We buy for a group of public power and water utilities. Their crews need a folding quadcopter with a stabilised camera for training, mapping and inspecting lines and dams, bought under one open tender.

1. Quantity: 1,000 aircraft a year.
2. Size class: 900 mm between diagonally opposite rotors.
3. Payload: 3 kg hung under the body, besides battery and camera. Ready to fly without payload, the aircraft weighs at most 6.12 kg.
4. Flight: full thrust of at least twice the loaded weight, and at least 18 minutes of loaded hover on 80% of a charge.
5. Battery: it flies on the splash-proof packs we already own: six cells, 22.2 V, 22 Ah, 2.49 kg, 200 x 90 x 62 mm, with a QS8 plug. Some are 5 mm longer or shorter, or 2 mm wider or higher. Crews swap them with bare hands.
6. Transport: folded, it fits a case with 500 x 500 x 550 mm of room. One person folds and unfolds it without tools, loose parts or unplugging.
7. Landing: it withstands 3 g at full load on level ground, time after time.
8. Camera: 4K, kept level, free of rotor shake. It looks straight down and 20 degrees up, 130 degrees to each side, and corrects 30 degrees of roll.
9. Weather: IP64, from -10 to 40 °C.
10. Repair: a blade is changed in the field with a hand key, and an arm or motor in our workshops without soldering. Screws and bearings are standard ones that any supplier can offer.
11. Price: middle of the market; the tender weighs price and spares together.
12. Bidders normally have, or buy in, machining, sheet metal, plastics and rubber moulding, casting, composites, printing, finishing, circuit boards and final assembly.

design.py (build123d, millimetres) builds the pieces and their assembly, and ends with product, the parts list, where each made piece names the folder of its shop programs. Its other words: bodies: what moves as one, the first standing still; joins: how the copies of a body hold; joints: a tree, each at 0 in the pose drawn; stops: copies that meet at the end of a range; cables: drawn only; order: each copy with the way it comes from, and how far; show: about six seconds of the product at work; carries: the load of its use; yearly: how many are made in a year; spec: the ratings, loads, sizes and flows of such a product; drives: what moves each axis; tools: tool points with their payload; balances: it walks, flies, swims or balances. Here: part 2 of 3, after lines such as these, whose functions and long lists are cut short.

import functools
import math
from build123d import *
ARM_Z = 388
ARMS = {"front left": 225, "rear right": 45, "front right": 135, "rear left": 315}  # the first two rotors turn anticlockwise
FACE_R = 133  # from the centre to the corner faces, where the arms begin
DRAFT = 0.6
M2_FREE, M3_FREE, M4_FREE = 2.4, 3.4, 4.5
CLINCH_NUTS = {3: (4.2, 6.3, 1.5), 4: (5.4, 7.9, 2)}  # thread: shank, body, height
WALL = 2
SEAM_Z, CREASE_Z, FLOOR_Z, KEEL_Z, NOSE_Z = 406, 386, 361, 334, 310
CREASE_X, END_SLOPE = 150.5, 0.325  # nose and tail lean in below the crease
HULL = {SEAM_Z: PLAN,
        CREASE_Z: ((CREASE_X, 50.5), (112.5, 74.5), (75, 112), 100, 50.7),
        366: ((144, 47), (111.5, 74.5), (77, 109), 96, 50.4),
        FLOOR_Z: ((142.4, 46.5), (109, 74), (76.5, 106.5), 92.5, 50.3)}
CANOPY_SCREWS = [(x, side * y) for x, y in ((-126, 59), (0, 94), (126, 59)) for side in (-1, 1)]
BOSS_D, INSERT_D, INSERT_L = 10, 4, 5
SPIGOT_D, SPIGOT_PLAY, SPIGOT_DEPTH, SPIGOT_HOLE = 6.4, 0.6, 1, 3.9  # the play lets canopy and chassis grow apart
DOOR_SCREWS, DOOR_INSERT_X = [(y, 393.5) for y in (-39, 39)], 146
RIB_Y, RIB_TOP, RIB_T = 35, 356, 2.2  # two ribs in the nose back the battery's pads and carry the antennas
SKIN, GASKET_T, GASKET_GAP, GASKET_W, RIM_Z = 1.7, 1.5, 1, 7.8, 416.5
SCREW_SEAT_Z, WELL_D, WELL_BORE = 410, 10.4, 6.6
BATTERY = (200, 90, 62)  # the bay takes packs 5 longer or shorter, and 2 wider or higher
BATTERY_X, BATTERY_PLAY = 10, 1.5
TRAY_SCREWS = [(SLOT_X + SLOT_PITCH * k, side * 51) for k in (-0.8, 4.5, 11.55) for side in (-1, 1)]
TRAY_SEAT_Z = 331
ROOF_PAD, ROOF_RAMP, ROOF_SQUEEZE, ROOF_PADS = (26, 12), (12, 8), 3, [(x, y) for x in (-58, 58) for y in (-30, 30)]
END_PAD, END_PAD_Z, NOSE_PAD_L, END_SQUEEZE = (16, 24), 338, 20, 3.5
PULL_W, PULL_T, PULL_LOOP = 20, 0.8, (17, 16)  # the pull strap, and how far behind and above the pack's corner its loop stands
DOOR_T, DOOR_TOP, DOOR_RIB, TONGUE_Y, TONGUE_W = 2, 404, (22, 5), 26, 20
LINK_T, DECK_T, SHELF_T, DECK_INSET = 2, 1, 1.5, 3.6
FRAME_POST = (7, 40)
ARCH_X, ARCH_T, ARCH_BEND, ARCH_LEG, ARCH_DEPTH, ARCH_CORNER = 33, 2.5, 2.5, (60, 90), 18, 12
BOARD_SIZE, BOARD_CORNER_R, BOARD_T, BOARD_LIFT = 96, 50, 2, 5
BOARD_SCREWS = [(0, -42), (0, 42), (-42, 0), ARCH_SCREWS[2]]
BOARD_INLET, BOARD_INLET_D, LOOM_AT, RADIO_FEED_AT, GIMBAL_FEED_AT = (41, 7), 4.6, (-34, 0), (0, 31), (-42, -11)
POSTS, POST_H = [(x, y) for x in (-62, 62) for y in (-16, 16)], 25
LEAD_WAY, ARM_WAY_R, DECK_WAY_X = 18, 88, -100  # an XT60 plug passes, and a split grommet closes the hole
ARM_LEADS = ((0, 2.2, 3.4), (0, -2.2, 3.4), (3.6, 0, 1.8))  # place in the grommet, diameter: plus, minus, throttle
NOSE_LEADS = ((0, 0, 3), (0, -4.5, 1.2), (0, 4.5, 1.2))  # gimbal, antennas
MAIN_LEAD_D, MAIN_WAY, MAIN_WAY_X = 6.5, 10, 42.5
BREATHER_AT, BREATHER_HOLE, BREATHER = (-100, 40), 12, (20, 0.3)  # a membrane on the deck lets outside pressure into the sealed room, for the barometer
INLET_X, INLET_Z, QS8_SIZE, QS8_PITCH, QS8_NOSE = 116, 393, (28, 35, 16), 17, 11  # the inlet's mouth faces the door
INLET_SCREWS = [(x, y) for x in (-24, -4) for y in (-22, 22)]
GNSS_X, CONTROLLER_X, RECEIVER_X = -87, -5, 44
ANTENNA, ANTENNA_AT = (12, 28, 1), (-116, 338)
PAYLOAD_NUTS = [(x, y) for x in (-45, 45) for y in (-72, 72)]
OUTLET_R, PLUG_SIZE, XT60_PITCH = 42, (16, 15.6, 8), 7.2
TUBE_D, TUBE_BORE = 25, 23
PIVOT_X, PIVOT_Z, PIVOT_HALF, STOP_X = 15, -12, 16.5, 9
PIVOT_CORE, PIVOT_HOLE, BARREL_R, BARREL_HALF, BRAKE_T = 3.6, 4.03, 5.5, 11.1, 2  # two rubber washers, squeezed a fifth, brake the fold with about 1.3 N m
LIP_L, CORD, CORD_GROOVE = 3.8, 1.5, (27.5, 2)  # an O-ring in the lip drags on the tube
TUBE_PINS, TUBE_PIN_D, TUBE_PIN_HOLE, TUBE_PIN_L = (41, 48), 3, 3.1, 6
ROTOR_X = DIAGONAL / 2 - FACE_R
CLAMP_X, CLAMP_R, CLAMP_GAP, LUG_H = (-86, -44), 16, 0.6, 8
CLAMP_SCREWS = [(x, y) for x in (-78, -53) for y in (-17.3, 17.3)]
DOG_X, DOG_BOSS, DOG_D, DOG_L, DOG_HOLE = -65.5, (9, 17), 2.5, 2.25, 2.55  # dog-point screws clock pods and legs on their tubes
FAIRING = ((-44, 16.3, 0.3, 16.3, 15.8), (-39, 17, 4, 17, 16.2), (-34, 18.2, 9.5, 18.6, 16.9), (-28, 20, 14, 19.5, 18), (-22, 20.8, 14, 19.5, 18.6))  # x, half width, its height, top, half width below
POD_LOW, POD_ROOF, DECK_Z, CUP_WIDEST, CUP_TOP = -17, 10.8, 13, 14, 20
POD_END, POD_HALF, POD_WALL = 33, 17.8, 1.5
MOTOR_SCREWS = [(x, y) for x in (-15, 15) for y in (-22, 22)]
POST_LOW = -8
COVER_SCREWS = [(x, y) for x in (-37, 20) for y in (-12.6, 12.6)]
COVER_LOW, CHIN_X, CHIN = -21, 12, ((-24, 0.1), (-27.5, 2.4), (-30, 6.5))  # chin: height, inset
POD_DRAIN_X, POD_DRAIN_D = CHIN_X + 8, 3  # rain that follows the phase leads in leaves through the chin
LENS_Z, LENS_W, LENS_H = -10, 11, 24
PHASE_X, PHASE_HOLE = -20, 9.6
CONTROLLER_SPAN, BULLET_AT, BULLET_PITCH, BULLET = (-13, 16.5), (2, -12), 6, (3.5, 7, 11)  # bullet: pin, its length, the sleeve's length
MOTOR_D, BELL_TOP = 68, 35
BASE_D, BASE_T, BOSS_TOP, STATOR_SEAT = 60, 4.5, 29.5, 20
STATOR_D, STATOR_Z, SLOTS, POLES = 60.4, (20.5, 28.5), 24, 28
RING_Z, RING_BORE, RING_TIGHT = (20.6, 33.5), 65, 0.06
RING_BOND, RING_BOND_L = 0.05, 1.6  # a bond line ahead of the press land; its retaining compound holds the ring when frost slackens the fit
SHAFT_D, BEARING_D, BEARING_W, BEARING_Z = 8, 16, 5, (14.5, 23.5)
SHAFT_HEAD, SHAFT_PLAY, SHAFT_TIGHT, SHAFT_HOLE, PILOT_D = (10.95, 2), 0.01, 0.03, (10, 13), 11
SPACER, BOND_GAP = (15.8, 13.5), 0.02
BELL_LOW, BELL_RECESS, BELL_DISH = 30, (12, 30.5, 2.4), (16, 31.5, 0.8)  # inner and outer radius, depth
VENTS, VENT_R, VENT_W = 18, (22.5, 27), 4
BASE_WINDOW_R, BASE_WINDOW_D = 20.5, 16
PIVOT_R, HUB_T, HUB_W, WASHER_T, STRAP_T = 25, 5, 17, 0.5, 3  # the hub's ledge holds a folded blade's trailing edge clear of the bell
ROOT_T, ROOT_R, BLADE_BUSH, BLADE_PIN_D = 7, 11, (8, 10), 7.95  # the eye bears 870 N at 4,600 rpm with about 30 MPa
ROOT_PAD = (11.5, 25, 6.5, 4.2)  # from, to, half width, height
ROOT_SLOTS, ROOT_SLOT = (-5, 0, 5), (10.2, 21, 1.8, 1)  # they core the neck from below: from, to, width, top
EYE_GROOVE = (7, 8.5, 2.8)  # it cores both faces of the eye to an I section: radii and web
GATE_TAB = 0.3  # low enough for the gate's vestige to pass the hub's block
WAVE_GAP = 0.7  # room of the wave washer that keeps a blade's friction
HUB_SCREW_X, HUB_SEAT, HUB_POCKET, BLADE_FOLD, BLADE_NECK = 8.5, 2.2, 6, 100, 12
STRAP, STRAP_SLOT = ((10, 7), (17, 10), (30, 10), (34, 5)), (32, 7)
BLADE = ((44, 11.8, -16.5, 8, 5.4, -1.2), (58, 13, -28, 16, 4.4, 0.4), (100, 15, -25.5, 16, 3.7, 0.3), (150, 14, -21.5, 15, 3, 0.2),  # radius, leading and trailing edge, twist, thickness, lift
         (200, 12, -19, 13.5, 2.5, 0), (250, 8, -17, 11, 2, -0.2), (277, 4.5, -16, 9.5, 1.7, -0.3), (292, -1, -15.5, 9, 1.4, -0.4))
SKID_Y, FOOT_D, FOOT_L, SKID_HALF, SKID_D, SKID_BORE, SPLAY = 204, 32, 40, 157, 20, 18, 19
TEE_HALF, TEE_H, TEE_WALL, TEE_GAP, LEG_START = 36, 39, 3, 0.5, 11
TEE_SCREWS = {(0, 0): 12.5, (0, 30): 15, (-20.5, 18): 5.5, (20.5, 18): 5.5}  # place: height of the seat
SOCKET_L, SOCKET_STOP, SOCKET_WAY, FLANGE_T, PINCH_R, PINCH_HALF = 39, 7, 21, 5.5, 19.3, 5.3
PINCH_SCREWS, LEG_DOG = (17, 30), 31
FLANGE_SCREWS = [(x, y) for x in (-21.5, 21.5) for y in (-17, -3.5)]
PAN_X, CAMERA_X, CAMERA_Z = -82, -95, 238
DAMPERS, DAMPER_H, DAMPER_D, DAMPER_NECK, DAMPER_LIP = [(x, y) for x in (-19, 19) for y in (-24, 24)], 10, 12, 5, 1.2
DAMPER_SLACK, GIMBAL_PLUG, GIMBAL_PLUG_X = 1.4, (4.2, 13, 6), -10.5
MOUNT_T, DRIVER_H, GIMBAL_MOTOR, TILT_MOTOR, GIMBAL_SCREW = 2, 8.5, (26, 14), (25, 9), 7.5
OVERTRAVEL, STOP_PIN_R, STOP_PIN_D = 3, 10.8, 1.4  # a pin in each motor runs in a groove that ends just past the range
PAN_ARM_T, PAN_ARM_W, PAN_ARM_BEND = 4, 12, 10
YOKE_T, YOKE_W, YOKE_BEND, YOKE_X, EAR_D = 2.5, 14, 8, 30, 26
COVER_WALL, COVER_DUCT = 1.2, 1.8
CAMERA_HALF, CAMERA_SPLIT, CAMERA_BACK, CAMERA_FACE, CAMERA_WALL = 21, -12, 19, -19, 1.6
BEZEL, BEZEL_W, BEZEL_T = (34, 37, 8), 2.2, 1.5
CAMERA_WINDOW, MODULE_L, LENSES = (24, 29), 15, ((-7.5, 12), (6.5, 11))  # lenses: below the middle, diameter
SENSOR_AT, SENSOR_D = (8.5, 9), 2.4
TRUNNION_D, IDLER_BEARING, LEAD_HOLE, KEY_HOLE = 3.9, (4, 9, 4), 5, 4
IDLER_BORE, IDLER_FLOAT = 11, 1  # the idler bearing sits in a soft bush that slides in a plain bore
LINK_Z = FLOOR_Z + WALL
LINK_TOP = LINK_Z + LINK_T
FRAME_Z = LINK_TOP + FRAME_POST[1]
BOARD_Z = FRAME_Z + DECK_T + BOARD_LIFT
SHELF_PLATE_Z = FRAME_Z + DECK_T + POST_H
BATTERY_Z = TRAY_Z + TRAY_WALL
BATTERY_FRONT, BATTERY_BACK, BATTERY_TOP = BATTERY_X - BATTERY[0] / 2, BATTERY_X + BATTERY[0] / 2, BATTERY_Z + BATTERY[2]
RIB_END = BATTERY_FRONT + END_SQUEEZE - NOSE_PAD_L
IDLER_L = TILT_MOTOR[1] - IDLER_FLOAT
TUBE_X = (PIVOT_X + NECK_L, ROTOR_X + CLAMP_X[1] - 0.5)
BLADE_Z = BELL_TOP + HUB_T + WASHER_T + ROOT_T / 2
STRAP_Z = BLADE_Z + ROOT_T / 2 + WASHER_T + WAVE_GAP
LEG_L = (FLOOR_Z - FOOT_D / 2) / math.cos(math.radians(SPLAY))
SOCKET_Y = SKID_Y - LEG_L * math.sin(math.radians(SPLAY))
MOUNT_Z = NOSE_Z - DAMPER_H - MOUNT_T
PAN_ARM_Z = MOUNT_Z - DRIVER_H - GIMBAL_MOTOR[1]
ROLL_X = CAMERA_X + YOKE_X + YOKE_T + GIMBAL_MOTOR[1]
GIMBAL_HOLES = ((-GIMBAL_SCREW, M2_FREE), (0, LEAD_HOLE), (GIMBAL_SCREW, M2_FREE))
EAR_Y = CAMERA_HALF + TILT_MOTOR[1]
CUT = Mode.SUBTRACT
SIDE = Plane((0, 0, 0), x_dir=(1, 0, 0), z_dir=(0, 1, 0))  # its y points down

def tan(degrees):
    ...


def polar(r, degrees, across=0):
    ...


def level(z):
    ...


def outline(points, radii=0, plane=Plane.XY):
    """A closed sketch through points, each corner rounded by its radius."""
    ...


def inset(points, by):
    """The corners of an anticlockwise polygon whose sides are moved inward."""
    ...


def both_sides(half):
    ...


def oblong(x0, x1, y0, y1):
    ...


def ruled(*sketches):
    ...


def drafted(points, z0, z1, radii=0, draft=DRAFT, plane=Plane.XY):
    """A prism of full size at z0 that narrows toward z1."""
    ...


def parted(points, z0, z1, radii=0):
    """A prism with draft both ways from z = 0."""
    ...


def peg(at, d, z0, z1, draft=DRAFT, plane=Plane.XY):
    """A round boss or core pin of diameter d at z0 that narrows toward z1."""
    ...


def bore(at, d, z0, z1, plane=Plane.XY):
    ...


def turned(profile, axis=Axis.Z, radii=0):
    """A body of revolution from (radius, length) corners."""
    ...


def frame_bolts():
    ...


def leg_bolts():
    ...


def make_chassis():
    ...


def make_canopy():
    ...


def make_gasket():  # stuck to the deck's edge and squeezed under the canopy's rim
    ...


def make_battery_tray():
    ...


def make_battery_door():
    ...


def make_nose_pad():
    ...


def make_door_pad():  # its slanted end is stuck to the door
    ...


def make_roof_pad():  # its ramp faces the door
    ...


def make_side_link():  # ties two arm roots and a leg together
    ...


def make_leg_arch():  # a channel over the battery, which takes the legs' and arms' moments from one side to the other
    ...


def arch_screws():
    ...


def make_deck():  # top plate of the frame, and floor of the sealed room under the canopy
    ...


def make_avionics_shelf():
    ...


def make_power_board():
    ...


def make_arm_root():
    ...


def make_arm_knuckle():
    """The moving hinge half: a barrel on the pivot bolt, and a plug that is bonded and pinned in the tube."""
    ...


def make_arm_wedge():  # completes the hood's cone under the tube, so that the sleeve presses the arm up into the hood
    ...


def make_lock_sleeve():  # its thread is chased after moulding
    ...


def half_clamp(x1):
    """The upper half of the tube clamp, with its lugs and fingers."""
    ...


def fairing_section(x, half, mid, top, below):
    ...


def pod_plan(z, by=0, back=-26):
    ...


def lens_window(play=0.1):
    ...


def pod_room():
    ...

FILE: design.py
def pod_casting():
    with BuildPart() as pod:
        add(Solid.make_loft([fairing_section(*row) for row in FAIRING]))
        add(ruled(pod_plan(POD_LOW), pod_plan(CUP_WIDEST)))
        add(turned([(0, POD_ROOF), (MOTOR_D / 2 - 2, POD_ROOF), (MOTOR_D / 2, CUP_WIDEST - 0.8), (MOTOR_D / 2 + 0.05, CUP_WIDEST), (MOTOR_D / 2 - 0.2, CUP_TOP), (0, CUP_TOP)]))
        add(drafted(oblong(-5, 5, MOTOR_D / 2 - 1.5, MOTOR_D / 2 + 0.1), CUP_WIDEST - 0.9, CUP_WIDEST + 1.3, draft=0))  # land for the gate
        add(half_clamp(CLAMP_X[1] + 1))
        add([peg(at, 7.2, POST_LOW, POD_ROOF + 1, -1.5) for at in MOTOR_SCREWS])
        add([drafted(oblong(x - 3.2, x + 3.2, *sorted((0.72 * y, y))), POD_ROOF + 1, POST_LOW, draft=1.5) for x, y in MOTOR_SCREWS])
        add(pod_room(), mode=CUT)
        add(peg((0, 0), MOTOR_D - 4, DECK_Z, CUP_TOP + 1, -3), mode=CUT)
        add(bore((0, 0), BEARING_D - 0.2, DECK_Z, BEARING_Z[0] - 0.4))  # centres the motor
        add(peg((0, 0), 13.2, BEARING_Z[0], POD_ROOF - 1, 3), mode=CUT)
        add([peg(at, d, DECK_Z + 0.1, POD_ROOF - 1, 3) for at, d in (((PHASE_X, 0), PHASE_HOLE), ((0, -25), 11), ((0, 25), 11))], mode=CUT)
        extrude(lens_window(), amount=7, mode=CUT)
        add(drafted(oblong(POD_END - 5.5, POD_END + 2, -LENS_W / 2 - 0.45, LENS_W / 2 + 0.45), POD_LOW, LENS_Z + (LENS_H - LENS_W) / 2, draft=1.4), mode=CUT)
    return pod.part


def make_pod_housing():
    with BuildPart() as pod:
        add(pod_casting())
        add([bore(at, M3_FREE, POST_LOW, DECK_Z) for at in MOTOR_SCREWS], mode=CUT)
        add([bore(at, M3_FREE, 0, LUG_H) for at in CLAMP_SCREWS], mode=CUT)
        add(bore((DOG_X, 0), 4, 0, CLAMP_R), mode=CUT)
        add([bore(at, 2.5, POD_LOW - 1, POD_LOW + 8) for at in COVER_SCREWS], mode=CUT)
        add(bore((0, 0), LEAD_WAY, CLAMP_X[1] - 1, -38, Plane.YZ), mode=CUT)
    return pod.part


def cap_casting():
    with BuildPart() as cap:
        add(half_clamp(CLAMP_X[1] - 0.5))
        add(peg((DOG_X, 0), DOG_BOSS[0] + 1.5, CLAMP_R - 1.8, DOG_BOSS[1], 15))
    return cap.part


def make_clamp_cap():
    with BuildPart() as cap:
        add(cap_casting())
        add([bore(at, 3, 0, LUG_H) for at in CLAMP_SCREWS], mode=CUT)
        add(bore((DOG_X, 0), 4, 0, DOG_BOSS[1]), mode=CUT)
    return cap.part


def cover_body(wall=0):
    """A shallow belly, and a rounded chin under the lamp."""
    section = lambda z, by, back: pod_plan(z, by + wall, back - by * 0.7)
    with BuildPart() as body:
        add(ruled(section(POD_LOW + wall, 0, -43.4), section(POD_LOW - 1.2 + wall * 0.45, 0.05, -43.4), section(COVER_LOW + wall, 5 - wall * 0.7, -43.4)))
        add(ruled(section(POD_LOW + wall, 0, CHIN_X - 6), *(section(z + wall * by / CHIN[-1][1], by * (1 - wall / 9), CHIN_X - 2) for z, by in CHIN)))
    return body.part


def make_pod_cover():
    with BuildPart() as bosses:
        add([peg(at, 6.2, POD_LOW, CHIN[-1][0], -1) for at in COVER_SCREWS])
        add(cover_body(1), mode=Mode.INTERSECT)
    with BuildPart() as cover:
        add(cover_body())
        add(cover_body(2), mode=CUT)
        add(bosses.part)
        add([drafted(oblong(-31, CHIN_X - 2.5, y - 0.8, y + 0.8), COVER_LOW + 0.5, COVER_LOW - 1.2, draft=3) for y in range(-6, 7, 4)])
        add(drafted(oblong(CHIN_X + 5, CHIN_X + 11, -2, 2), CHIN[-1][0], CHIN[-1][0] + 0.6, 0.8, 10), mode=CUT)  # sunk panel in the chin
        add(peg((POD_DRAIN_X, 0), POD_DRAIN_D, CHIN[-1][0] + 2, CHIN[-1][0], -3), mode=CUT)
        add([bore(at, 2.8, COVER_LOW, POD_LOW) for at in COVER_SCREWS], mode=CUT)
        add([peg(at, 5, COVER_LOW + 1.5, CHIN[-1][0] - 1, -1) for at in COVER_SCREWS], mode=CUT)
        extrude(lens_window(), amount=7, mode=CUT)
    return cover.part


def make_lamp_lens():
    with BuildPart() as lens:
        with BuildSketch():
            SlotOverall(LENS_H + 3, LENS_W + 2.4)
        extrude(amount=-1.2)
        with BuildSketch():
            SlotOverall(LENS_H, LENS_W)
        extrude(amount=3.6, taper=1)
        fillet(lens.faces().sort_by(Axis.Z)[-1].edges(), 1.2)
        with BuildSketch(level(-1.2)):
            SlotOverall(LENS_H - 4, LENS_W - 4)
        extrude(amount=3, taper=3, mode=CUT)
    return lens.part


# Motor
def base_profile():
    """(radius, height) of the outside, from the boss down to the flange."""
    return [(STATOR_SEAT / 2 - 0.4, BOSS_TOP), (STATOR_SEAT / 2, BOSS_TOP - 0.4), (STATOR_SEAT / 2, STATOR_Z[0]), (12, STATOR_Z[0]), (12, DECK_Z + BASE_T),
            (BASE_D / 2 - 0.4, DECK_Z + BASE_T), (BASE_D / 2, DECK_Z + BASE_T - 0.4)]


def base_bore():
    lip, seat = BEARING_Z[1] + BEARING_W, BEARING_D / 2 + BOND_GAP
    return [(seat + 0.4, DECK_Z), (seat, DECK_Z + 0.4), (seat, lip), (7, lip), (7, BOSS_TOP)]


def make_motor_base():
    with BuildPart() as base:
        add(turned(base_profile() + [(BASE_D / 2, DECK_Z)] + base_bore()))
        add([bore(at, 3, DECK_Z, DECK_Z + BASE_T) for at in MOTOR_SCREWS], mode=CUT)
        with PolarLocations(BASE_WINDOW_R, 4):
            add(bore((0, 0), BASE_WINDOW_D, DECK_Z, DECK_Z + BASE_T), mode=CUT)
    return base.part


def bell_profile():
    """(radius, height) of the underside as turned, from the nose that bears on the inner ring out to the spigot, onto which the magnet ring is pressed and bonded."""
    nose, spigot, bond, step = BEARING_Z[1] + BEARING_W, (RING_BORE + RING_TIGHT) / 2, RING_BORE / 2 - RING_BOND, BELL_LOW + RING_BOND_L
    return [(5.2, nose), (5.2, BELL_LOW), (bond - 0.2, BELL_LOW), (bond, BELL_LOW + 0.4), (bond, step), (spigot, step + 0.3), (spigot, RING_Z[1]), (MOTOR_D / 2, RING_Z[1])]


def make_motor_bell():
    with BuildPart() as bell:
        add(turned([(SHAFT_D / 2, bell_profile()[0][1]), *bell_profile(), (MOTOR_D / 2, BELL_TOP - 0.5), (MOTOR_D / 2 - 0.5, BELL_TOP), (SHAFT_D / 2 + 0.3, BELL_TOP), (SHAFT_D / 2, BELL_TOP - 0.3)]))
        for z, (inner, outer, deep), way in ((BELL_TOP, BELL_DISH, -1), (BELL_LOW, BELL_RECESS, 1)):
            with BuildSketch(level(z)):
                Circle(outer)
                Circle(inner, mode=CUT)
            extrude(amount=way * deep, mode=CUT)
        with BuildSketch(level(BELL_TOP)):
            with PolarLocations(sum(VENT_R) / 2, VENTS):
                SlotCenterToCenter(VENT_R[1] - VENT_R[0], VENT_W)
        extrude(amount=-5, mode=CUT)
        add([bore((x, 0), 3, BELL_LOW, BELL_TOP) for x in (-HUB_SCREW_X, HUB_SCREW_X)], mode=CUT)
    return bell.part


def shaft_profile():
    """(radius, height) from the tip: bearing journal, press seat, head."""
    tip, seat, r = BEARING_Z[0] + 0.5, BEARING_Z[1] + BEARING_W + 0.5, SHAFT_D / 2
    journal = r - SHAFT_PLAY / 2
    return [(journal - 0.4, tip), (journal, tip + 0.4), (journal, seat), (r + SHAFT_TIGHT / 2, seat + 0.3), (r + SHAFT_TIGHT / 2, BELL_TOP), (SHAFT_HEAD[0] / 2, BELL_TOP), (SHAFT_HEAD[0] / 2, BELL_TOP + SHAFT_HEAD[1])]


def make_motor_shaft():
    profile = shaft_profile()
    tip = profile[0][1]
    tapped, drilled = (tip + depth for depth in SHAFT_HOLE)
    with BuildPart() as shaft:
        add(turned([(2, tip), *profile, (0, profile[-1][1]), (0, drilled + 0.6), (1.65, drilled), (1.65, tapped), (2, tapped)]))
    return shaft.part


def make_bearing_spacer():
    with BuildPart() as spacer:
        with BuildSketch():
            Circle(SPACER[0] / 2)
            Circle(SPACER[1] / 2, mode=CUT)
        extrude(amount=BEARING_Z[1] - BEARING_Z[0] - BEARING_W)
    return spacer.part


# Propeller
def hub_block_half():
    """Half the length of the hub's middle block, whose corners stop the folding blades."""
    corner = 2
    return PIVOT_R + corner - (ROOT_R + corner - (HUB_W / 2 - corner) * math.cos(math.radians(BLADE_FOLD))) / math.sin(math.radians(BLADE_FOLD))


def make_prop_hub():
    top = STRAP_Z - BELL_TOP
    with BuildPart() as hub:
        with BuildSketch():
            SlotCenterToCenter(2 * PIVOT_R, HUB_W)
        extrude(amount=HUB_T)
        with BuildSketch():
            RectangleRounded(2 * hub_block_half(), HUB_W, 2)
            with Locations((-PIVOT_R, 0), (PIVOT_R, 0)):
                Circle(BLADE_PIN_D / 2)
        extrude(amount=top)
        with BuildSketch(level(HUB_SEAT)):
            SlotCenterToCenter(2 * HUB_SCREW_X, HUB_POCKET)
        extrude(amount=top, mode=CUT)
        add(bore((0, 0), PILOT_D, 0, top), mode=CUT)
        add([bore((side * x, 0), d, 0, top) for side in (-1, 1) for x, d in ((HUB_SCREW_X, M3_FREE), (PIVOT_R, 4))], mode=CUT)
    return hub.part


def make_prop_strap():
    with BuildPart() as strap:
        with BuildSketch():
            add(outline(both_sides([(-x, y) for x, y in STRAP[::-1]] + list(STRAP)), 4))
            SlotOverall(*STRAP_SLOT, mode=CUT)
            with Locations((-PIVOT_R, 0), (PIVOT_R, 0)):
                Circle(M4_FREE / 2, mode=CUT)
        extrude(amount=STRAP_T)
    return strap.part


def blade_chord(row, hand):
    """Leading edge, trailing edge and upward normal of one blade section, from the blade's pivot."""
    r, lead, trail, twist, _, lift = row
    ends = [Vector(r - PIVOT_R, hand * y, lift + y * tan(twist)) for y in (lead, trail)]
    return *ends, Vector(0, -hand * tan(twist), 1).normalized()


def blade_section(row, hand):
    lead, trail, up = blade_chord(row, hand)
    thick, land = row[4], 0.4
    at = lambda share, high: lead + (trail - lead) * share + up * high
    back = [at(s, land + (thick * 0.8 - land) * h) for s, h in ((0, 0), (0.04, 0.36), (0.13, 0.75), (0.32, 1), (0.65, 0.7), (1, 0))]
    belly = [at(s, -land - (thick * 0.25 - land) * h) for s, h in ((1, 0), (0.65, 0.1), (0.32, 0.75), (0.13, 1), (0, 0))]
    return Wire([Edge.make_spline(back, parameters=[0, 0.1, 0.22, 0.4, 0.68, 1]), Edge.make_line(back[-1], belly[0]), Edge.make_spline(belly, parameters=[0, 0.35, 0.68, 0.87, 1]), Edge.make_line(belly[-1], back[0])])


def root_slots(by=0):
    start, end, wide, top = ROOT_SLOT
    return [drafted(oblong(start - by, end + by, y - wide / 2 - by, y + wide / 2 + by), -ROOT_T, top + by, 0.6, 1) for y in ROOT_SLOTS]


def eye_grooves():
    inner, outer, web = EYE_GROOVE
    return [turned([(inner + 0.1, side * web / 2), (outer - 0.1, side * web / 2), (outer, side * ROOT_T), (inner, side * ROOT_T)]) for side in (-1, 1)]


def blade(hand):
    """hand: 1 turns anticlockwise seen from above, -1 clockwise."""
    neck, half = BLADE_NECK, ROOT_T / 2
    corners = [Vector(neck, hand * y, z) for y, z in ((ROOT_R, half), (-ROOT_R, half), (-ROOT_R, -half), (ROOT_R, -half))]
    sections = [blade_section(row, hand) for row in BLADE]
    with BuildPart() as part:
        add(parted(oblong(-ROOT_R, neck + 0.05, -ROOT_R, ROOT_R), -half, half, [ROOT_R - 0.1, 0, 0, ROOT_R - 0.1]))
        add(Solid.make_loft([Wire.make_polygon([c * 0.995 for c in corners]), *sections[:2]], ruled=True))
        add(Solid.make_loft(sections[1:]))
        start, end, wide, high = ROOT_PAD
        add(drafted(oblong(start, end, -wide, wide), 0, high, [1, wide - 1, wide - 1, 1], 5))
        add(parted(oblong(-ROOT_R - GATE_TAB, 1 - ROOT_R, -1.8, 1.8), -1.8, 1.8))  # a tab keeps the gate's scar off the eye
        add(root_slots() + eye_grooves(), mode=CUT)
        add(bore((0, 0), BLADE_BUSH[1], -half, half), mode=CUT)
    return part.part


def make_blade_ccw():
    return blade(1)


def make_blade_cw():
    return blade(-1)


# Landing gear
LEG_TOP = Plane((0, 0, 0), x_dir=(1, 0, 0), z_dir=(0, -tan(SPLAY), 1))  # z runs up the leg


def socket_cores():
    """The bore with its stock, the way above the tube's stop, and the slit."""
    return [peg((0, 0), TUBE_D - 0.4, -SOCKET_L, -SOCKET_STOP, 1, LEG_TOP), peg((0, 0), SOCKET_WAY, -SOCKET_STOP, 4, 2, LEG_TOP), drafted(oblong(-1.7, 1.7, -26, -8), -SOCKET_L, 10, plane=LEG_TOP)]


def socket_casting():
    r = TUBE_D / 2 + 3.2
    with BuildPart() as lip:  # it rises beside the chassis' waist
        add(peg((0, 0), 2 * r + 0.2, -7, 16, 1, LEG_TOP))
        waist = lambda z, y: outline([(-40, y + 7.2), (0, y), (40, y + 7.2), (40, 40), (-40, 40)], 0, level(z))
        add(ruled(waist(0, HULL[366][3] - SOCKET_Y + 0.3), waist(9, HULL[366][3] - SOCKET_Y + 1.4)), mode=Mode.INTERSECT)
    with BuildPart() as socket:
        add(peg((0, 0), 2 * r + 0.8, 9, -SOCKET_L, 1, LEG_TOP))
        add(drafted(oblong(-PINCH_HALF - 0.4, PINCH_HALF + 0.4, -PINCH_R - 4.1, -10), 9, -PINCH_SCREWS[1] - 4.5, 1, plane=LEG_TOP))
        split(bisect_by=Plane.XY, keep=Keep.BOTTOM)
        add(lip.part)
        flange = oblong(-27, 27, -22.5, 3.5)
        add(ruled(outline(flange, 5), outline(inset(flange, 0.1), 5).translate((0, FLANGE_T * tan(SPLAY), -FLANGE_T))))
        add(socket_cores(), mode=CUT)
    return socket.part


def pinch_points():
    return [LEG_TOP.from_local_coords((0, -PINCH_R, -s)) for s in PINCH_SCREWS]


def make_leg_socket():
    with BuildPart() as socket:
        add(socket_casting())
        r = TUBE_D / 2
        add(LEG_TOP * turned([(0, -SOCKET_L), (r, -SOCKET_L), (r, -SOCKET_STOP), (0, r * tan(31) - SOCKET_STOP)]), mode=CUT)
        add([bore(at, M4_FREE, -FLANGE_T, 0) for at in FLANGE_SCREWS], mode=CUT)
        add([bore((p.Y, p.Z), M3_FREE, -8, 8, Plane.YZ) for p in pinch_points()], mode=CUT)
        add(LEG_TOP * bore((0, LEG_DOG), 4, 0, 20, SIDE), mode=CUT)
    return socket.part


def make_tee_half():
    """Parted at z = 0; the skid runs along x and the leg along y."""
    skid, leg, low = SKID_D / 2 + TEE_WALL, TUBE_D / 2 + TEE_WALL, TEE_GAP / 2
    with BuildPart() as tee:
        add(turned([(0, -TEE_HALF - 1.5), (skid, -TEE_HALF), (skid, TEE_HALF), (0, TEE_HALF + 1.5)], Axis.X))
        add(turned([(0, -1), (11.5, 0), (leg, 11), (leg, TEE_H), (0, TEE_H + 1.5)], Axis.X).rotate(Axis.Z, 90))
        split(bisect_by=level(low))
        add(drafted([(-33, 11), (33, 11), (17.5, 29), (-17.5, 29)], low, low + 2.5, draft=2))
        add([peg(at, 8, low, seat, 1) for at, seat in TEE_SCREWS.items() if at[0]])
        add([peg(at, 7.4, seat, 20, -3) for at, seat in TEE_SCREWS.items()], mode=CUT)
        add(peg((0, 0), 7.2, TEE_SCREWS[0, 0], SKID_D / 2 - 1, -3))
        add(bore((0, 0), SKID_D, -40, 40, Plane.YZ), mode=CUT)
        add(turned([(0, 3), (10.5, 5), (11, LEG_START - 0.1), (TUBE_D / 2, LEG_START), (TUBE_D / 2, 45), (0, 45)], Axis.X).rotate(Axis.Z, 90), mode=CUT)
        add([peg(at, 3.2, seat, 0, -DRAFT) for at, seat in TEE_SCREWS.items()], mode=CUT)
    return tee.part


def make_foot():
    r, grip = FOOT_D / 2, SKID_D / 2 - 0.35
    grooves = [(r - deep, z + step) for z in (12, 26) for deep, step in ((0, 0), (1.8, 0.5), (1.8, 2.5), (0, 3))]
    with BuildPart() as foot:
        add(turned([(grip + 0.8, 0), (12.5, 0), (r, 6), *grooves, (r, FOOT_L - 2.5), (r - 2.5, FOOT_L), (0, FOOT_L), (0, FOOT_L - 5), (grip, FOOT_L - 5), (grip, 1.5)]))
    return foot.part


# Gimbal
def make_gimbal_mount():
    with BuildPart() as mount:
        with BuildSketch():
            for x, y in DAMPERS[:2]:
                SlotCenterToCenter(2 * math.hypot(x, y), 11, rotation=math.degrees(math.atan2(y, x)))
            RectangleRounded(42, 40, 4)
            with Locations(DAMPERS):
                Circle(DAMPER_NECK / 2, mode=CUT)
            with Locations((0, -GIMBAL_SCREW), (0, GIMBAL_SCREW)):
                Circle(M2_FREE / 2, mode=CUT)
            with Locations((GIMBAL_PLUG_X, 0)):
                RectangleRounded(GIMBAL_PLUG[0] + 2, GIMBAL_PLUG[1] + 2, 1, mode=CUT)
        extrude(amount=MOUNT_T)
    return mount.part

def make_pan_arm():
    """From under the pan motor back and down to the roll motor."""
    back, drop, t = ROLL_X - PAN_X, PAN_ARM_Z - CAMERA_Z, PAN_ARM_T
    with BuildPart() as arm:
        extrude(outline([(0, 0), (0, -t), (back, -t), (back, -drop), (back + t, -drop), (back + t, 0)], [0, 0, PAN_ARM_BEND, 0, 0, PAN_ARM_BEND + t], Plane.XZ), amount=PAN_ARM_W / 2, both=True)
        for plane in (level(-t), Plane((back, 0, -drop), x_dir=(0, 0, -1), z_dir=(1, 0, 0))):
            add(bore((0, 0), EAR_D, 0, t, plane))
            add([bore((0, y), d, 0, t, plane) for y, d in GIMBAL_HOLES], mode=CUT)
    return arm.part


def make_roll_yoke():
    t = YOKE_T
    half = [(0, EAR_Y), (YOKE_X, EAR_Y)]
    with BuildPart() as yoke:
        inner, outer = both_sides(half), both_sides([(0, EAR_Y + t), (YOKE_X + t, EAR_Y + t)])
        extrude(outline(inner + outer[::-1], [0, YOKE_BEND, YOKE_BEND, 0, 0, YOKE_BEND + t, YOKE_BEND + t, 0]), amount=YOKE_W / 2, both=True)
        for plane in (Plane.YZ.offset(YOKE_X), SIDE.offset(EAR_Y), SIDE.offset(-EAR_Y - t)):
            add(bore((0, 0), EAR_D, 0, t, plane))
            add([bore((0, y), d, 0, t, plane) for y, d in GIMBAL_HOLES], mode=CUT)
    return yoke.part


def elbow(inner, outer, leg, z):
    """A band round a bend, from the bend's centre."""
    return outline([(inner, -leg), (outer, -leg), (outer, outer), (-leg, outer), (-leg, inner), (inner, inner)], [0, 0, outer, 0, 0, inner], level(z))


def cover_room(bend, thick, width, reach, by=0):
    """The metal arm and the duct for the lead along its inner face."""
    inner, outer = bend - COVER_DUCT - by, bend + thick + 0.1 + by
    return ruled(elbow(inner - 0.15, outer + 0.15, reach, -1), elbow(inner, outer, reach, width / 2 + 0.05 + by))


def motor_rooms(reach, by=0):
    return [bore(at, EAR_D + 0.4 + 2 * by, 0, 25, plane) for at, plane in (((-reach, 0), Plane.YZ), ((-reach, 0), SIDE))]


def arm_cover(bend, thick, width, reach):
    """One of the two like shells that close a gimbal arm between its motors; reach: from the bend's centre to their axes."""
    inner, outer, high = bend - COVER_DUCT - COVER_WALL - 0.1, bend + thick + COVER_WALL + 0.3, width / 2 + 1.6
    with BuildPart() as cover:
        add(ruled(*(elbow(inner + by, outer - by, reach - 2, z) for by, z in ((0, 0), (0.1, high - 1.8), (0.5, high - 0.6), (1.7, high)))))
        add([cover_room(bend, thick, width, reach), *motor_rooms(reach)], mode=CUT)
    return cover.part


PAN_ELBOW = (PAN_ARM_BEND, PAN_ARM_T, PAN_ARM_W, ROLL_X - PAN_X - PAN_ARM_BEND)
YOKE_ELBOW = (YOKE_BEND, YOKE_T, YOKE_W, YOKE_X - YOKE_BEND)


def make_pan_cover():
    return arm_cover(*PAN_ELBOW)


def make_yoke_cover():
    return arm_cover(*YOKE_ELBOW)


def make_ear_cap():
    """It goes on with its gate mark downward, clear of the yoke's covers."""
    r = EAR_D / 2
    with BuildPart() as cap:
        add(turned([(r - 1.6, 0), (r, 0), (r - 0.1, 3), (1.4, 3), (1, 2.75), (0, 2.75), (0, 1.8), (r - 1.7, 1.9)], radii=[0, 0, 0.8, 0, 0, 0, 0, 0]))
    return cap.part


def idler_profile():
    """(radius, length) of the bore, from the face toward the camera."""
    r = IDLER_BORE / 2
    return [(r + 0.3, 0), (r, 0.3), (r, IDLER_L)]


def make_tilt_idler():
    r, long = TILT_MOTOR[0] / 2, IDLER_L
    with BuildPart() as idler:
        add(turned([*idler_profile(), (r, long), (r, 0.4), (r - 0.4, 0)]))
        add([bore((0, y), 2, 0, long) for y in (-GIMBAL_SCREW, GIMBAL_SCREW)], mode=CUT)
    return idler.part


def camera_section(x, by, half=(CAMERA_HALF - 0.3, 21.5), corner=9):
    return outline(oblong(by - half[0], half[0] - by, by - half[1], half[1] - by), max(corner - by, 2), Plane.YZ.offset(x))


def shell_body(wall=0):
    return ruled(camera_section(CAMERA_SPLIT - wall, wall), camera_section(CAMERA_BACK - 6, wall + 0.4), camera_section(CAMERA_BACK - 2 - wall / 2, wall + 2), camera_section(CAMERA_BACK - wall, wall + 5))


def make_camera_shell():
    with BuildPart() as shell:
        add(shell_body())
        add(bore((0, 0), 20, -CAMERA_HALF, CAMERA_HALF, SIDE))
        add(shell_body(CAMERA_WALL), mode=CUT)
        add([bore((0, 0), d, -CAMERA_HALF, -CAMERA_HALF - long, SIDE) for d, long in ((5.4, IDLER_FLOAT), (TRUNNION_D, IDLER_FLOAT + IDLER_BEARING[2]))])
        add([bore((0, z), d, 15, 25, SIDE) for z, d in GIMBAL_HOLES], mode=CUT)
        add([bore((0, z), KEY_HOLE, -25, -15, SIDE) for z in (-GIMBAL_SCREW, GIMBAL_SCREW)], mode=CUT)  # for the key
    return shell.part


def front_body(wall=0):
    face = (BEZEL[0] / 2, BEZEL[1] / 2)
    return ruled(camera_section(CAMERA_SPLIT + wall, wall), camera_section(CAMERA_SPLIT - 1.5, wall + 0.1), camera_section(CAMERA_FACE + wall, wall * 0.6, face, BEZEL[2]))


def make_camera_front():
    with BuildPart() as front:
        add(front_body())
        add(front_body(CAMERA_WALL), mode=CUT)
        extrude(camera_section(CAMERA_FACE, -0.1, [size / 2 for size in CAMERA_WINDOW], 3.9), amount=CAMERA_WALL, mode=CUT)
    return front.part


def make_camera_bezel():
    with BuildPart() as bezel:
        with BuildSketch():
            RectangleRounded(*BEZEL)
            RectangleRounded(BEZEL[0] - 2 * BEZEL_W, BEZEL[1] - 2 * BEZEL_W, BEZEL[2] - BEZEL_W, mode=CUT)
        extrude(amount=BEZEL_T, taper=5)
    return bezel.part


# Bought parts
def screw(kind, d, length):
    head, high = {"ISO7380": (1.9 * d - 0.05 * (d == 2.5), 0.55 * d), "ISO4762": (1.7 * d + 0.4, d), "ISO7045": (2 * d, 0.8 * d), "TAPPING": (5.5, 2.4)}[kind]
    crown = [(head / 2, high - 0.3), (head / 2 - 0.25, high)] if kind == "ISO4762" else [(head / 2, high * 0.2), (head * 0.4, high * 0.68), (head * 0.25, high)]
    with BuildPart() as part:
        add(turned([(0, -length), (0.38 * d, -length), (d / 2, 0.12 * d - length), (d / 2, 0), (head / 2, 0), *crown, (0, high)]))
        with BuildSketch(level(high)):
            RegularPolygon(0.33 * d, 6)
        extrude(amount=-high / 2, mode=CUT)
    return part.part


def lock_nut(d):
    flats, body, high = {3: (5.5, 2.4, 4), 4: (7, 3.2, 5)}[d]
    with BuildPart() as nut:
        with BuildSketch():
            RegularPolygon(flats / 2, 6, major_radius=False)
        extrude(amount=body)
        add(peg((0, 0), flats - 0.4, body, high, 14))
        add(bore((0, 0), d, 0, high), mode=CUT)
    return nut.part


def ring(outer, inner, z0, z1):
    with BuildPart() as part:
        add(bore((0, 0), outer, z0, z1))
        add(bore((0, 0), inner, z0, z1), mode=CUT)
    return part.part


def carbon_tube(outer, inner, length, through=(), one_wall=()):
    """Holes are (place, diameter), all drilled in one jig."""
    with BuildPart() as tube:
        add(ring(outer, inner, 0, length))
        for start, holes in ((-outer, through), (0, one_wall)):
            for z, d in holes:
                add(bore((0, -z), d, start, outer, SIDE), mode=CUT)
    return tube.part


def block(size, corner, edge=0):
    with BuildPart() as part:
        with BuildSketch():
            RectangleRounded(size[0], size[1], corner)
        extrude(amount=size[2])
        if edge:
            chamfer(part.faces().sort_by(Axis.Z)[-1].edges(), edge)
    return part.part


def grommet(hole, inner, grip):
    return turned([(inner / 2, -1.2), (hole / 2 + 1.2, -1.2), (hole / 2 + 1.2, 0), (hole / 2, 0), (hole / 2, grip), (hole / 2 + 1.2, grip), (hole / 2 + 1.2, grip + 1.2), (inner / 2, grip + 1.2)])


def split_grommet(hole, grip, leads):
    """It is laid round its leads once their plug is through the hole; its slit is left out."""
    r = hole / 2
    with BuildPart() as part:
        add(turned([(0, -1.2), (r + 0.8, -1.2), (r + 0.8, 0), (r, 0), (r, grip), (r + 0.8, grip), (r + 0.8, grip + 1.2), (0, grip + 1.2)]))
        add([bore((x, y), d, -2, grip + 2) for x, y, d in leads], mode=CUT)
    return part.part


def clinch_nut(d):
    shank, body, high = CLINCH_NUTS[d]
    return turned([(d / 2, -0.9), (shank / 2, -0.9), (shank / 2, 0), (body / 2, 0), (body / 2, high), (d / 2, high)])


def thin_nut():
    with BuildPart() as nut:
        with BuildSketch():
            RegularPolygon(2.75, 6, major_radius=False)
            Circle(1.5, mode=CUT)
        extrude(amount=1.5)
    return nut.part


def make_dog_screw():
    """z = 0 is the shoulder above the dog point."""
    with BuildPart() as part:
        add(turned([(0, -DOG_L), (DOG_D / 2, -DOG_L), (DOG_D / 2, 0), (2, 0), (2, 6 - DOG_L), (0, 6 - DOG_L)]))
        with BuildSketch(level(6 - DOG_L)):
            RegularPolygon(1, 6, major_radius=False)
        extrude(amount=-2.5, mode=CUT)
    return part.part


def make_pull_strap():
    back, up = PULL_LOOP
    way = [(BATTERY_FRONT, BATTERY_Z), (BATTERY_BACK + back / 2, BATTERY_Z), (BATTERY_BACK + back, BATTERY_Z + up), (BATTERY_BACK + 1, BATTERY_TOP), (BATTERY_FRONT, BATTERY_TOP)]
    with BuildPart() as strap:
        extrude(outline(inset(way, -PULL_T), [r + PULL_T for r in (0, 6, 12, 1, 0)], Plane.XZ), amount=PULL_W / 2, both=True)
        extrude(outline(way, (0, 6, 12, 1, 0), Plane.XZ), amount=PULL_W / 2, both=True, mode=CUT)
    return strap.part


def make_thumb_screw():
    with BuildPart() as part:
        add(turned([(0, -12), (1.5, -12), (1.5, -7), (1, -7), (1, 0), (3, 0), (3, 2), (5, 2), (5, 5), (0, 5)]))
        with PolarLocations(5.3, 14):
            add(bore((0, 0), 1.4, 2, 5), mode=CUT)
    return part.part


def make_post():
    with BuildPart() as post:
        with BuildSketch():
            RegularPolygon(2.75, 6, major_radius=False)
            Circle(1.5, mode=CUT)
        extrude(amount=POST_H)
    return post.part


def make_damper():
    """A hollow ball with a neck and a lip at each end, from the top of the mount. The upper neck grips the safety screw, the lower one is clear of it."""
    r, neck, grip, way, h = DAMPER_D / 2, DAMPER_NECK / 2, 1.45, 1.8, DAMPER_H
    low, high = -MOUNT_T - DAMPER_LIP, h + WALL + DAMPER_LIP
    outside = [(4.5, low), (4.5, -MOUNT_T), (neck, -MOUNT_T), (neck, 0), (4.5, 0), (r + 0.6, h / 2), (4.5, h), (neck, h), (neck, h + WALL), (4.5, h + WALL), (4.5, high)]
    inside = [(grip, high), (grip, h - 0.8), (3.9, h - 0.8), (r - 0.2, h / 2), (3.9, 0.8), (way, 0.8), (way, low)]
    return turned(outside + inside, radii=[0] * 5 + [7] + [0] * 8 + [6.2] + [0] * 3)


def make_stator():
    low, high = STATOR_Z
    with BuildPart() as stator:
        add(ring(38, STATOR_SEAT + 0.05, low, high))
        with BuildSketch(level(low)):
            Circle(STATOR_D / 2)
            Circle(STATOR_D / 2 - 1.4, mode=CUT)
            with PolarLocations(STATOR_D / 2, SLOTS, 180 / SLOTS):
                Rectangle(5, 1.6, mode=CUT)
        extrude(amount=high - low)
        with BuildSketch(level(low - 2.5)):
            with PolarLocations(23.8, SLOTS):
                Rectangle(10.4, 4.4)
        extrude(amount=high - low + 5)
    return stator.part


def make_magnet_ring():
    with BuildPart() as rotor:
        add(ring(MOTOR_D, RING_BORE, *RING_Z))
        with BuildSketch(level(RING_Z[0])):  # magnets
            with PolarLocations(STATOR_D / 2 + 1.6, POLES):
                Rectangle(2.4, 5.6)
        extrude(amount=STATOR_Z[1] - RING_Z[0] + 0.5)
    return rotor.part


def bullet_places():
    return [(k * BULLET_PITCH, BULLET_AT[1]) for k in (-1, 0, 1)]


def make_speed_controller():  # potted, its heat spreader bonded to the pod's roof, three bullet sockets underneath
    (x0, x1), (mouth, z) = CONTROLLER_SPAN, BULLET_AT
    with BuildPart() as unit:
        add(block((x1 - x0, 27, POD_ROOF - z - 4), 2).translate(((x0 + x1) / 2, 0, z + 4)))
        add(block((x1 - mouth, 3 * BULLET_PITCH + 1, 7.5), 1).translate(((mouth + x1) / 2, 0, z - 3.5)))
        add([bore(at, BULLET[0], mouth, mouth + BULLET[1], Plane.YZ) for at in bullet_places()], mode=CUT)
    return unit.part


def make_phase_plug():
    r, pin, sleeve = BULLET[0] / 2 + 0.015, *BULLET[1:]
    return turned([(0, -sleeve), (2.5, -sleeve), (2.5, 0), (r, 0), (r, pin - 1), (r - 0.6, pin - 0.2), (0, pin - 0.2)])


def make_outlet():  # XT60 socket
    with BuildPart() as outlet:
        add(block(PLUG_SIZE, 0.6))
        extrude(plug_nose(), amount=7.5, mode=CUT)
    return outlet.part


def plug_nose(wide=13, high=6, plane=Plane.YZ.offset(PLUG_SIZE[0] / 2 - 7.5), middle=PLUG_SIZE[2] / 2):
    """The keyed outline of an XT plug: two corners are cut off."""
    w, low, top = wide / 2, middle - high / 2, middle + high / 2
    return outline([(-w, low), (w - 1.8, low), (w, low + 1.8), (w, top - 1.8), (w - 1.8, top), (-w, top)], 0, plane)


def make_pod_plug():  # XT60 plug
    with BuildPart() as plug:
        add(block((12, *PLUG_SIZE[1:]), 0.6).translate((PLUG_SIZE[0] / 2 + 6, 0, 0)))
        extrude(plug_nose(13.03), amount=7.5)
    return plug.part


def make_inlet():  # QS8 socket with a flange under the deck; x = 0 is its mouth
    long, wide, high = QS8_SIZE
    top = FRAME_Z - INLET_Z
    with BuildPart() as inlet:
        extrude(outline(oblong(-wide / 2, wide / 2, -high / 2, high / 2), 4, Plane.YZ), amount=-long)
        add(block((long, 2 * INLET_SCREWS[1][1] + 8, 6), 3).translate((-long / 2, 0, top - 6)))
        add([bore(at, 3, top - 6, top) for at in INLET_SCREWS], mode=CUT)
        extrude(plug_nose(wide - 4, high - 4, Plane.YZ, 0), amount=-QS8_NOSE, mode=CUT)
    return inlet.part


def make_battery_plug():  # QS8 plug; its leads leave downward
    long, wide, high = QS8_SIZE
    with BuildPart() as plug:
        extrude(outline(oblong(-wide / 2, wide / 2, -high / 2, high / 2), 4, Plane.YZ), amount=long)
        extrude(plug_nose(wide - 3.97, high - 4, Plane.YZ, 0), amount=-QS8_NOSE)
        add([bore((x, side * (wide / 2 + 0.6)), 3, -high, high) for x in (long - 13, long - 9, long - 5) for side in (-1, 1)], mode=CUT)  # grip
    return plug.part


def gimbal_plug_nose(by=0):
    long, wide = (size / 2 - 0.6 + by for size in GIMBAL_PLUG[:2])
    return outline([(-long, -wide), (long - 1, -wide), (long, 1 - wide), (long, wide - 1), (long - 1, wide), (-long, wide)])


def make_gimbal_plug():
    with BuildPart() as plug:
        add(block(GIMBAL_PLUG, 0.4))
        extrude(gimbal_plug_nose(0.015), amount=-3.5)
    return plug.part


def make_gimbal_driver():
    with BuildPart() as driver:
        add(turned([(0, 0), (14, 0), (15.5, 2), (15.5, DRIVER_H), (0, DRIVER_H)]))
        add([bore((0, y), M2_FREE, 0, DRIVER_H) for y in (-GIMBAL_SCREW, GIMBAL_SCREW)], mode=CUT)
        extrude(gimbal_plug_nose().translate((GIMBAL_PLUG_X, 0, DRIVER_H)), amount=-3.5, mode=CUT)  # its socket
    return driver.part


def gimbal_stator(d, high, first, last):
    """first, last: the angles between which the rotor's stop pin works."""
    first, last, r, face = first - OVERTRAVEL, last + OVERTRAVEL, STOP_PIN_D / 2 + 0.1, high / 2
    with BuildPart() as stator:
        add(ring(d, 8, 0, face))
        add([bore((0, y), 2, 0, face) for y in (-GIMBAL_SCREW, GIMBAL_SCREW)], mode=CUT)
        with BuildSketch(level(face)):
            SlotArc(Edge.make_three_point_arc(*(polar(STOP_PIN_R, a) for a in (first, (first + last) / 2, last))), 2 * r)
        extrude(amount=-1.5, mode=CUT)
    return stator.part


def gimbal_rotor(d, high):
    with BuildPart() as rotor:
        add(ring(d, LEAD_HOLE, high / 2 + 0.2, high))
        add(ring(7.95, LEAD_HOLE, 0.3, high))
        add(bore((STOP_PIN_R, 0), STOP_PIN_D, high / 2 - 1.2, high))
        add([bore((0, y), 2, high / 2, high) for y in (-GIMBAL_SCREW, GIMBAL_SCREW)], mode=CUT)
    return rotor.part


def make_camera_module():
    """It looks along z; z = 0 is the face of the camera's front."""
    with BuildPart() as module:
        with BuildSketch(level(-CAMERA_WALL)):
            RectangleRounded(CAMERA_WINDOW[0] + 3, CAMERA_WINDOW[1] + 2, 5)
        extrude(amount=-MODULE_L)
        with BuildSketch(level(-CAMERA_WALL)):
            RectangleRounded(*CAMERA_WINDOW, 4)
        extrude(amount=CAMERA_WALL + 0.6)
        add([bore((0, y), d, -1.5, 1) for y, d in LENSES], mode=CUT)
        add([peg((0, y), d - 4, -1.5, 0, 40) for y, d in LENSES])
        add([bore((side * SENSOR_AT[0], SENSOR_AT[1]), SENSOR_D, -0.4, 1) for side in (-1, 1)], mode=CUT)
    return module.part


# Places
ARM_AT = [Pos(0, 0, ARM_Z) * Rot(0, 0, angle) * Pos(FACE_R, 0, 0) for angle in ARMS.values()]
POD_AT = [arm * Pos(ROTOR_X, 0, 0) for arm in ARM_AT]
ROTOR_AT = [pod * Rot(0, 0, 90) for pod in POD_AT]
BLADE_AT = [rotor * Rot(0, 0, turn) * Pos(PIVOT_R, 0, BLADE_Z) for rotor in ROTOR_AT for turn in (0, 180)]
OUTLET_AT = [Rot(0, 0, angle) * Pos(OUTLET_R, 0, BOARD_Z + BOARD_T) for angle in ARMS.values()]
SIDE_AT = [Rot(0, 0, 0), Rot(0, 0, 180)]
LEG_AT = [side * Pos(0, SKID_Y, FOOT_D / 2) * Rot(SPLAY, 0, 0) for side in SIDE_AT]
SOCKET_AT = [side * Pos(0, SOCKET_Y, FLOOR_Z) for side in SIDE_AT]
TEE_AT = [leg * Rot(0, 0, turn) * Rot(90, 0, 0) for leg in LEG_AT for turn in (0, 180)]  # inner, outer
CAMERA_AT = Pos(CAMERA_X, 0, CAMERA_Z)
FACE_AT = CAMERA_AT * Plane((CAMERA_FACE, 0, 0), x_dir=(0, 1, 0), z_dir=(-1, 0, 0)).location
PAN_AT = Pos(PAN_X, 0, MOUNT_Z - DRIVER_H) * Rot(180, 0, 0)
ROLL_AT = Pos(ROLL_X, 0, CAMERA_Z) * Rot(0, -90, 0)
TILT_AT = CAMERA_AT * Pos(0, EAR_Y, 0) * Rot(90, 0, 0)
IDLER_AT = CAMERA_AT * Pos(0, -CAMERA_HALF - IDLER_FLOAT, 0) * Rot(90, 0, 0)
INLET_AT = Pos(INLET_X, 0, INLET_Z)
TURNED_OVER = [Location(), Plane((0, 0, 0), x_dir=(0, 1, 0), z_dir=(0, 0, -1)).location]  # the two shells round one bend
PAN_BEND_AT = Pos(ROLL_X - PAN_ARM_BEND, 0, PAN_ARM_Z - PAN_ARM_T - PAN_ARM_BEND) * Rot(90, 0, 0)
YOKE_BEND_AT = [CAMERA_AT * Rot(turn, 0, 0) * Pos(YOKE_X - YOKE_BEND, EAR_Y - YOKE_BEND, 0) for turn in (0, 180)]
ANTENNA_ON = [Pos(0, side * (RIB_Y - RIB_T / 2), NOSE_Z) * Rot(-side * DRAFT, 0, 0) * Pos(ANTENNA_AT[0], 0, ANTENNA_AT[1] - NOSE_Z) * Rot(side * 90, 0, 0) for side in (-1, 1)]
FLIP, TO_X, TO_Y = Rot(180, 0, 0), Rot(0, 90, 0), Rot(-90, 0, 0)
PAIR = (-1, 1)
SKID_END = SKID_HALF - 5
SHELF_TOP = SHELF_PLATE_Z + SHELF_T
LENS_X = POD_END - 3.4
DECK_TOP = FRAME_Z + DECK_T
ARCH_NUTS = [(x, y) for side in (1, -1) for x, y in leg_bolts() if x * side > 0]
LINK_NUTS = [(x, y) for side in (1, -1) for x, y in PAYLOAD_NUTS if y * side > 0]
DAMPER_TOP = NOSE_Z + WALL + DAMPER_LIP

if __name__ == "__main__":
    link, arch, root, knuckle, wedge, sleeve = make_side_link(), make_leg_arch(), make_arm_root(), make_arm_knuckle(), make_arm_wedge(), make_lock_sleeve()
    roof_pad, nose_pad, door_pad, thumb_screw, antenna = make_roof_pad(), make_nose_pad(), make_door_pad(), make_thumb_screw(), block(ANTENNA, 1)
    pod, cap, cover, lens = make_pod_housing(), make_clamp_cap(), make_pod_cover(), make_lamp_lens()
    base, bell, shaft, spacer = make_motor_base(), make_motor_bell(), make_motor_shaft(), make_bearing_spacer()
    hub, strap, blade_ccw, blade_cw = make_prop_hub(), make_prop_strap(), make_blade_ccw(), make_blade_cw()
    socket, tee, foot, ear_cap, pan_cover, yoke_cover = make_leg_socket(), make_tee_half(), make_foot(), make_ear_cap(), make_pan_cover(), make_yoke_cover()
    stator, magnets, controller, lamp = make_stator(), make_magnet_ring(), make_speed_controller(), block((LENS_H, LENS_W, 2), 2)
    outlet, plug, phase_plug, post, clinch, damper, dog_screw = make_outlet(), make_pod_plug(), make_phase_plug(), make_post(), clinch_nut(4), make_damper(), make_dog_screw()
    arm_tube = carbon_tube(TUBE_D, TUBE_BORE, TUBE_X[1] - TUBE_X[0], [(ROTOR_X + DOG_X - TUBE_X[0], DOG_HOLE)], [(x - TUBE_X[0], TUBE_PIN_HOLE) for x in TUBE_PINS])
    leg_tube = carbon_tube(TUBE_D, TUBE_BORE, LEG_L - SOCKET_STOP - LEG_START, [(list(TEE_SCREWS)[1][1] - LEG_START, 3.2)], [(LEG_L - LEG_DOG - LEG_START, DOG_HOLE)])
    skid_tube = carbon_tube(SKID_D, SKID_BORE, 2 * SKID_END, [(SKID_END, 3.2)])
    inner_ring, outer_ring = ring(10.6, SHAFT_D, 0, BEARING_W), ring(BEARING_D, 10.7, 0, BEARING_W)
    insert, pin, frame_post = ring(INSERT_D, 3, -INSERT_L, 0), bore((0, 0), TUBE_PIN_D, 0, TUBE_PIN_L), ring(FRAME_POST[0], 4, 0, FRAME_POST[1])
    brake_washer, blade_bush = ring(2 * BARREL_R - 0.4, 4.1, 0, BRAKE_T), ring(BLADE_BUSH[1], BLADE_BUSH[0], 0.1 - ROOT_T / 2, ROOT_T / 2 - 0.1)
    blade_washer, board_spacer, phase_grommet = ring(16, BLADE_BUSH[0] + 0.2, 0, WASHER_T), ring(6, 3.2, 0, BOARD_LIFT), grommet(PHASE_HOLE - 0.2, 7.5, DECK_Z - POD_ROOF)
    wire_grommet, arm_grommet, main_grommet = split_grommet(LEAD_WAY, 3.4, ARM_LEADS), split_grommet(LEAD_WAY, DECK_T, ARM_LEADS), grommet(MAIN_WAY, MAIN_LEAD_D, DECK_T)
    lead_bush = ring(LEAD_HOLE + 0.04, 3.4, 0, PAN_ARM_T)
    wave_washer, shaft_washer, inner_spacer = ring(15, 8.4, 0, WAVE_GAP), ring(10, 4.3, 0, 1), ring(10, SHAFT_D + 0.1, BEARING_Z[0] + BEARING_W, BEARING_Z[1])
    m3_nut, m4_nut, damper_nut, deck_nut, o_ring = lock_nut(3), lock_nut(4), thin_nut(), clinch_nut(3), Solid.make_torus((TUBE_D + CORD) / 2, CORD / 2)
    m2 = {length: screw("ISO7045", 2, length) for length in (5, 8)} | {14: screw("ISO4762", 2, 14)}
    m3 = {length: screw("ISO7380", 3, length) for length in (6, 12, 16, 20, 30, 35)}
    m3_cap = {length: screw("ISO4762", 3, length) for length in (6, 10, 16, 25)}
    m4 = {length: screw("ISO7380", 4, length) for length in (8, 10, 12, 16, 40)}
    cover_screw, tray_screw = screw("ISO7380", 2.5, 8), screw("TAPPING", 2.9, 9.5)
    assembly = Compound(children=[
        Location() * make_chassis(),  # Chassis-1
        Location() * make_canopy(),  # Canopy-1
        Pos(0, 0, SEAM_Z - (GASKET_T - GASKET_GAP) / 2) * make_gasket(),  # Canopy gasket-1
        *[Pos(x, y, SEAM_Z - SPIGOT_DEPTH) * insert for x, y in CANOPY_SCREWS],  # Insert
        *[Pos(DOOR_INSERT_X, y, z) * TO_X * insert for y, z in DOOR_SCREWS],  # Insert
        *[Pos(x, y, SCREW_SEAT_Z) * m3_cap[10] for x, y in CANOPY_SCREWS],  # Canopy screw
        Location() * make_battery_tray(),  # Battery tray-1
        *[Pos(x, y, TRAY_SEAT_Z) * FLIP * tray_screw for x, y in TRAY_SCREWS],  # Tray screw
        Location() * make_battery_door(),  # Battery door-1
        *[Pos(CREASE_X + DOOR_T + 0.25, y, z) * TO_X * thumb_screw for y, z in DOOR_SCREWS],  # Thumb screw
        *[Pos(RIB_END, side * RIB_Y, END_PAD_Z) * Plane.YZ.location * nose_pad for side in PAIR],  # Nose pad
        *[Pos(BATTERY_BACK, side * RIB_Y + END_PAD[0] / 2, END_PAD_Z) * Plane.XZ.location * door_pad for side in PAIR],  # Door pad
        *[Pos(x, y + ROOF_PAD[1] / 2, FRAME_Z) * Plane.XZ.location * roof_pad for x, y in ROOF_PADS],  # Roof pad
        Pos(BATTERY_X, 0, BATTERY_Z) * block(BATTERY, 4, 2),  # Battery-1
        Location() * make_pull_strap(),  # Pull strap-1
        INLET_AT * make_battery_plug(),  # Battery plug-1
        INLET_AT * make_inlet(),  # Battery inlet-1
        *[Pos(INLET_X + x, y, DECK_TOP) * m3[6] for x, y in INLET_SCREWS],  # Inlet screw
        *[side * Pos(0, 0, LINK_Z) * link for side in SIDE_AT],  # Side link
        *[side * Pos(0, 0, LINK_TOP) * arch for side in SIDE_AT],  # Leg arch
        *[Pos(x, y, z) * clinch for z, places in ((LINK_TOP + ARCH_T, ARCH_NUTS), (LINK_TOP, LINK_NUTS)) for x, y in places],  # Clinch nut
        Pos(0, 0, FRAME_Z) * make_deck(),  # Deck-1
        *[Pos(x, y, z) * FLIP * deck_nut for z, places in ((FRAME_Z - ARCH_T, arch_screws()), (FRAME_Z, BOARD_SCREWS[:3])) for x, y in places],  # Deck nut
        *[Pos(x, y, DECK_TOP) * m3[6] for x, y in arch_screws() if (x, y) not in BOARD_SCREWS],  # Deck screw
        *[Pos(x, y, LINK_TOP) * frame_post for x, y in frame_bolts()],  # Frame post
        *[Pos(x, y, z) * way * m4[10] for z, way in ((LINK_Z, FLIP), (DECK_TOP, Rot())) for x, y in frame_bolts()],  # Frame bolt
        *[Rot(0, 0, angle) * Pos(ARM_WAY_R, 0, FRAME_Z) * arm_grommet for angle in ARMS.values()],  # Arm grommet
        *[Pos(MAIN_WAY_X, side * BOARD_INLET[1], FRAME_Z) * main_grommet for side in PAIR],  # Main grommet
        Pos(DECK_WAY_X, 0, FRAME_Z) * split_grommet(LEAD_WAY, DECK_T, NOSE_LEADS),  # Deck grommet-1
        Pos(*BREATHER_AT, DECK_TOP) * bore((0, 0), BREATHER[0], 0, BREATHER[1]),  # Breather-1
        Pos(0, 0, BOARD_Z) * make_power_board(),  # Power board-1
        *[Pos(x, y, DECK_TOP) * board_spacer for x, y in BOARD_SCREWS],  # Board spacer
        *[Pos(x, y, BOARD_Z + BOARD_T) * m3[12] for x, y in BOARD_SCREWS],  # Board screw
        *[at * outlet for at in OUTLET_AT],  # Pod outlet
        *[at * plug for at in OUTLET_AT],  # Pod plug

        *[Pos(x, y, DECK_TOP) * post for x, y in POSTS],  # Shelf post
        *[Pos(x, y, z) * way * m3[6] for z, way in ((FRAME_Z, FLIP), (SHELF_TOP, Rot())) for x, y in POSTS],  # Post screw
        Pos(0, 0, SHELF_PLATE_Z) * make_avionics_shelf(),  # Avionics shelf-1
        Pos(CONTROLLER_X, 0, SHELF_TOP) * block((42, 36, 3), 3),  # Damping pad-1
        Pos(CONTROLLER_X, 0, SHELF_TOP + 3) * block((46, 39, 16), 4, 1.5),  # Flight controller-1
        Pos(GNSS_X, 0, SHELF_TOP) * turned([(0, 0), (22, 0), (22, 10), (18, 14), (0, 14)]),  # Satellite receiver-1
        Pos(RECEIVER_X, 0, SHELF_TOP) * block((26, 40, 11), 2, 1),  # Radio link-1
        *[at * antenna for at in ANTENNA_ON],  # Antenna
        *[arm * root for arm in ARM_AT],  # Arm root
        *[arm * Pos(PIVOT_X, 0, 0) * knuckle for arm in ARM_AT],  # Arm knuckle
        *[arm * Pos(PIVOT_X, PIVOT_HALF, PIVOT_Z) * TO_Y * m4[40] for arm in ARM_AT],  # Pivot bolt
        *[arm * Pos(PIVOT_X, -PIVOT_HALF, PIVOT_Z) * TO_Y * FLIP * m4_nut for arm in ARM_AT],  # Pivot nut
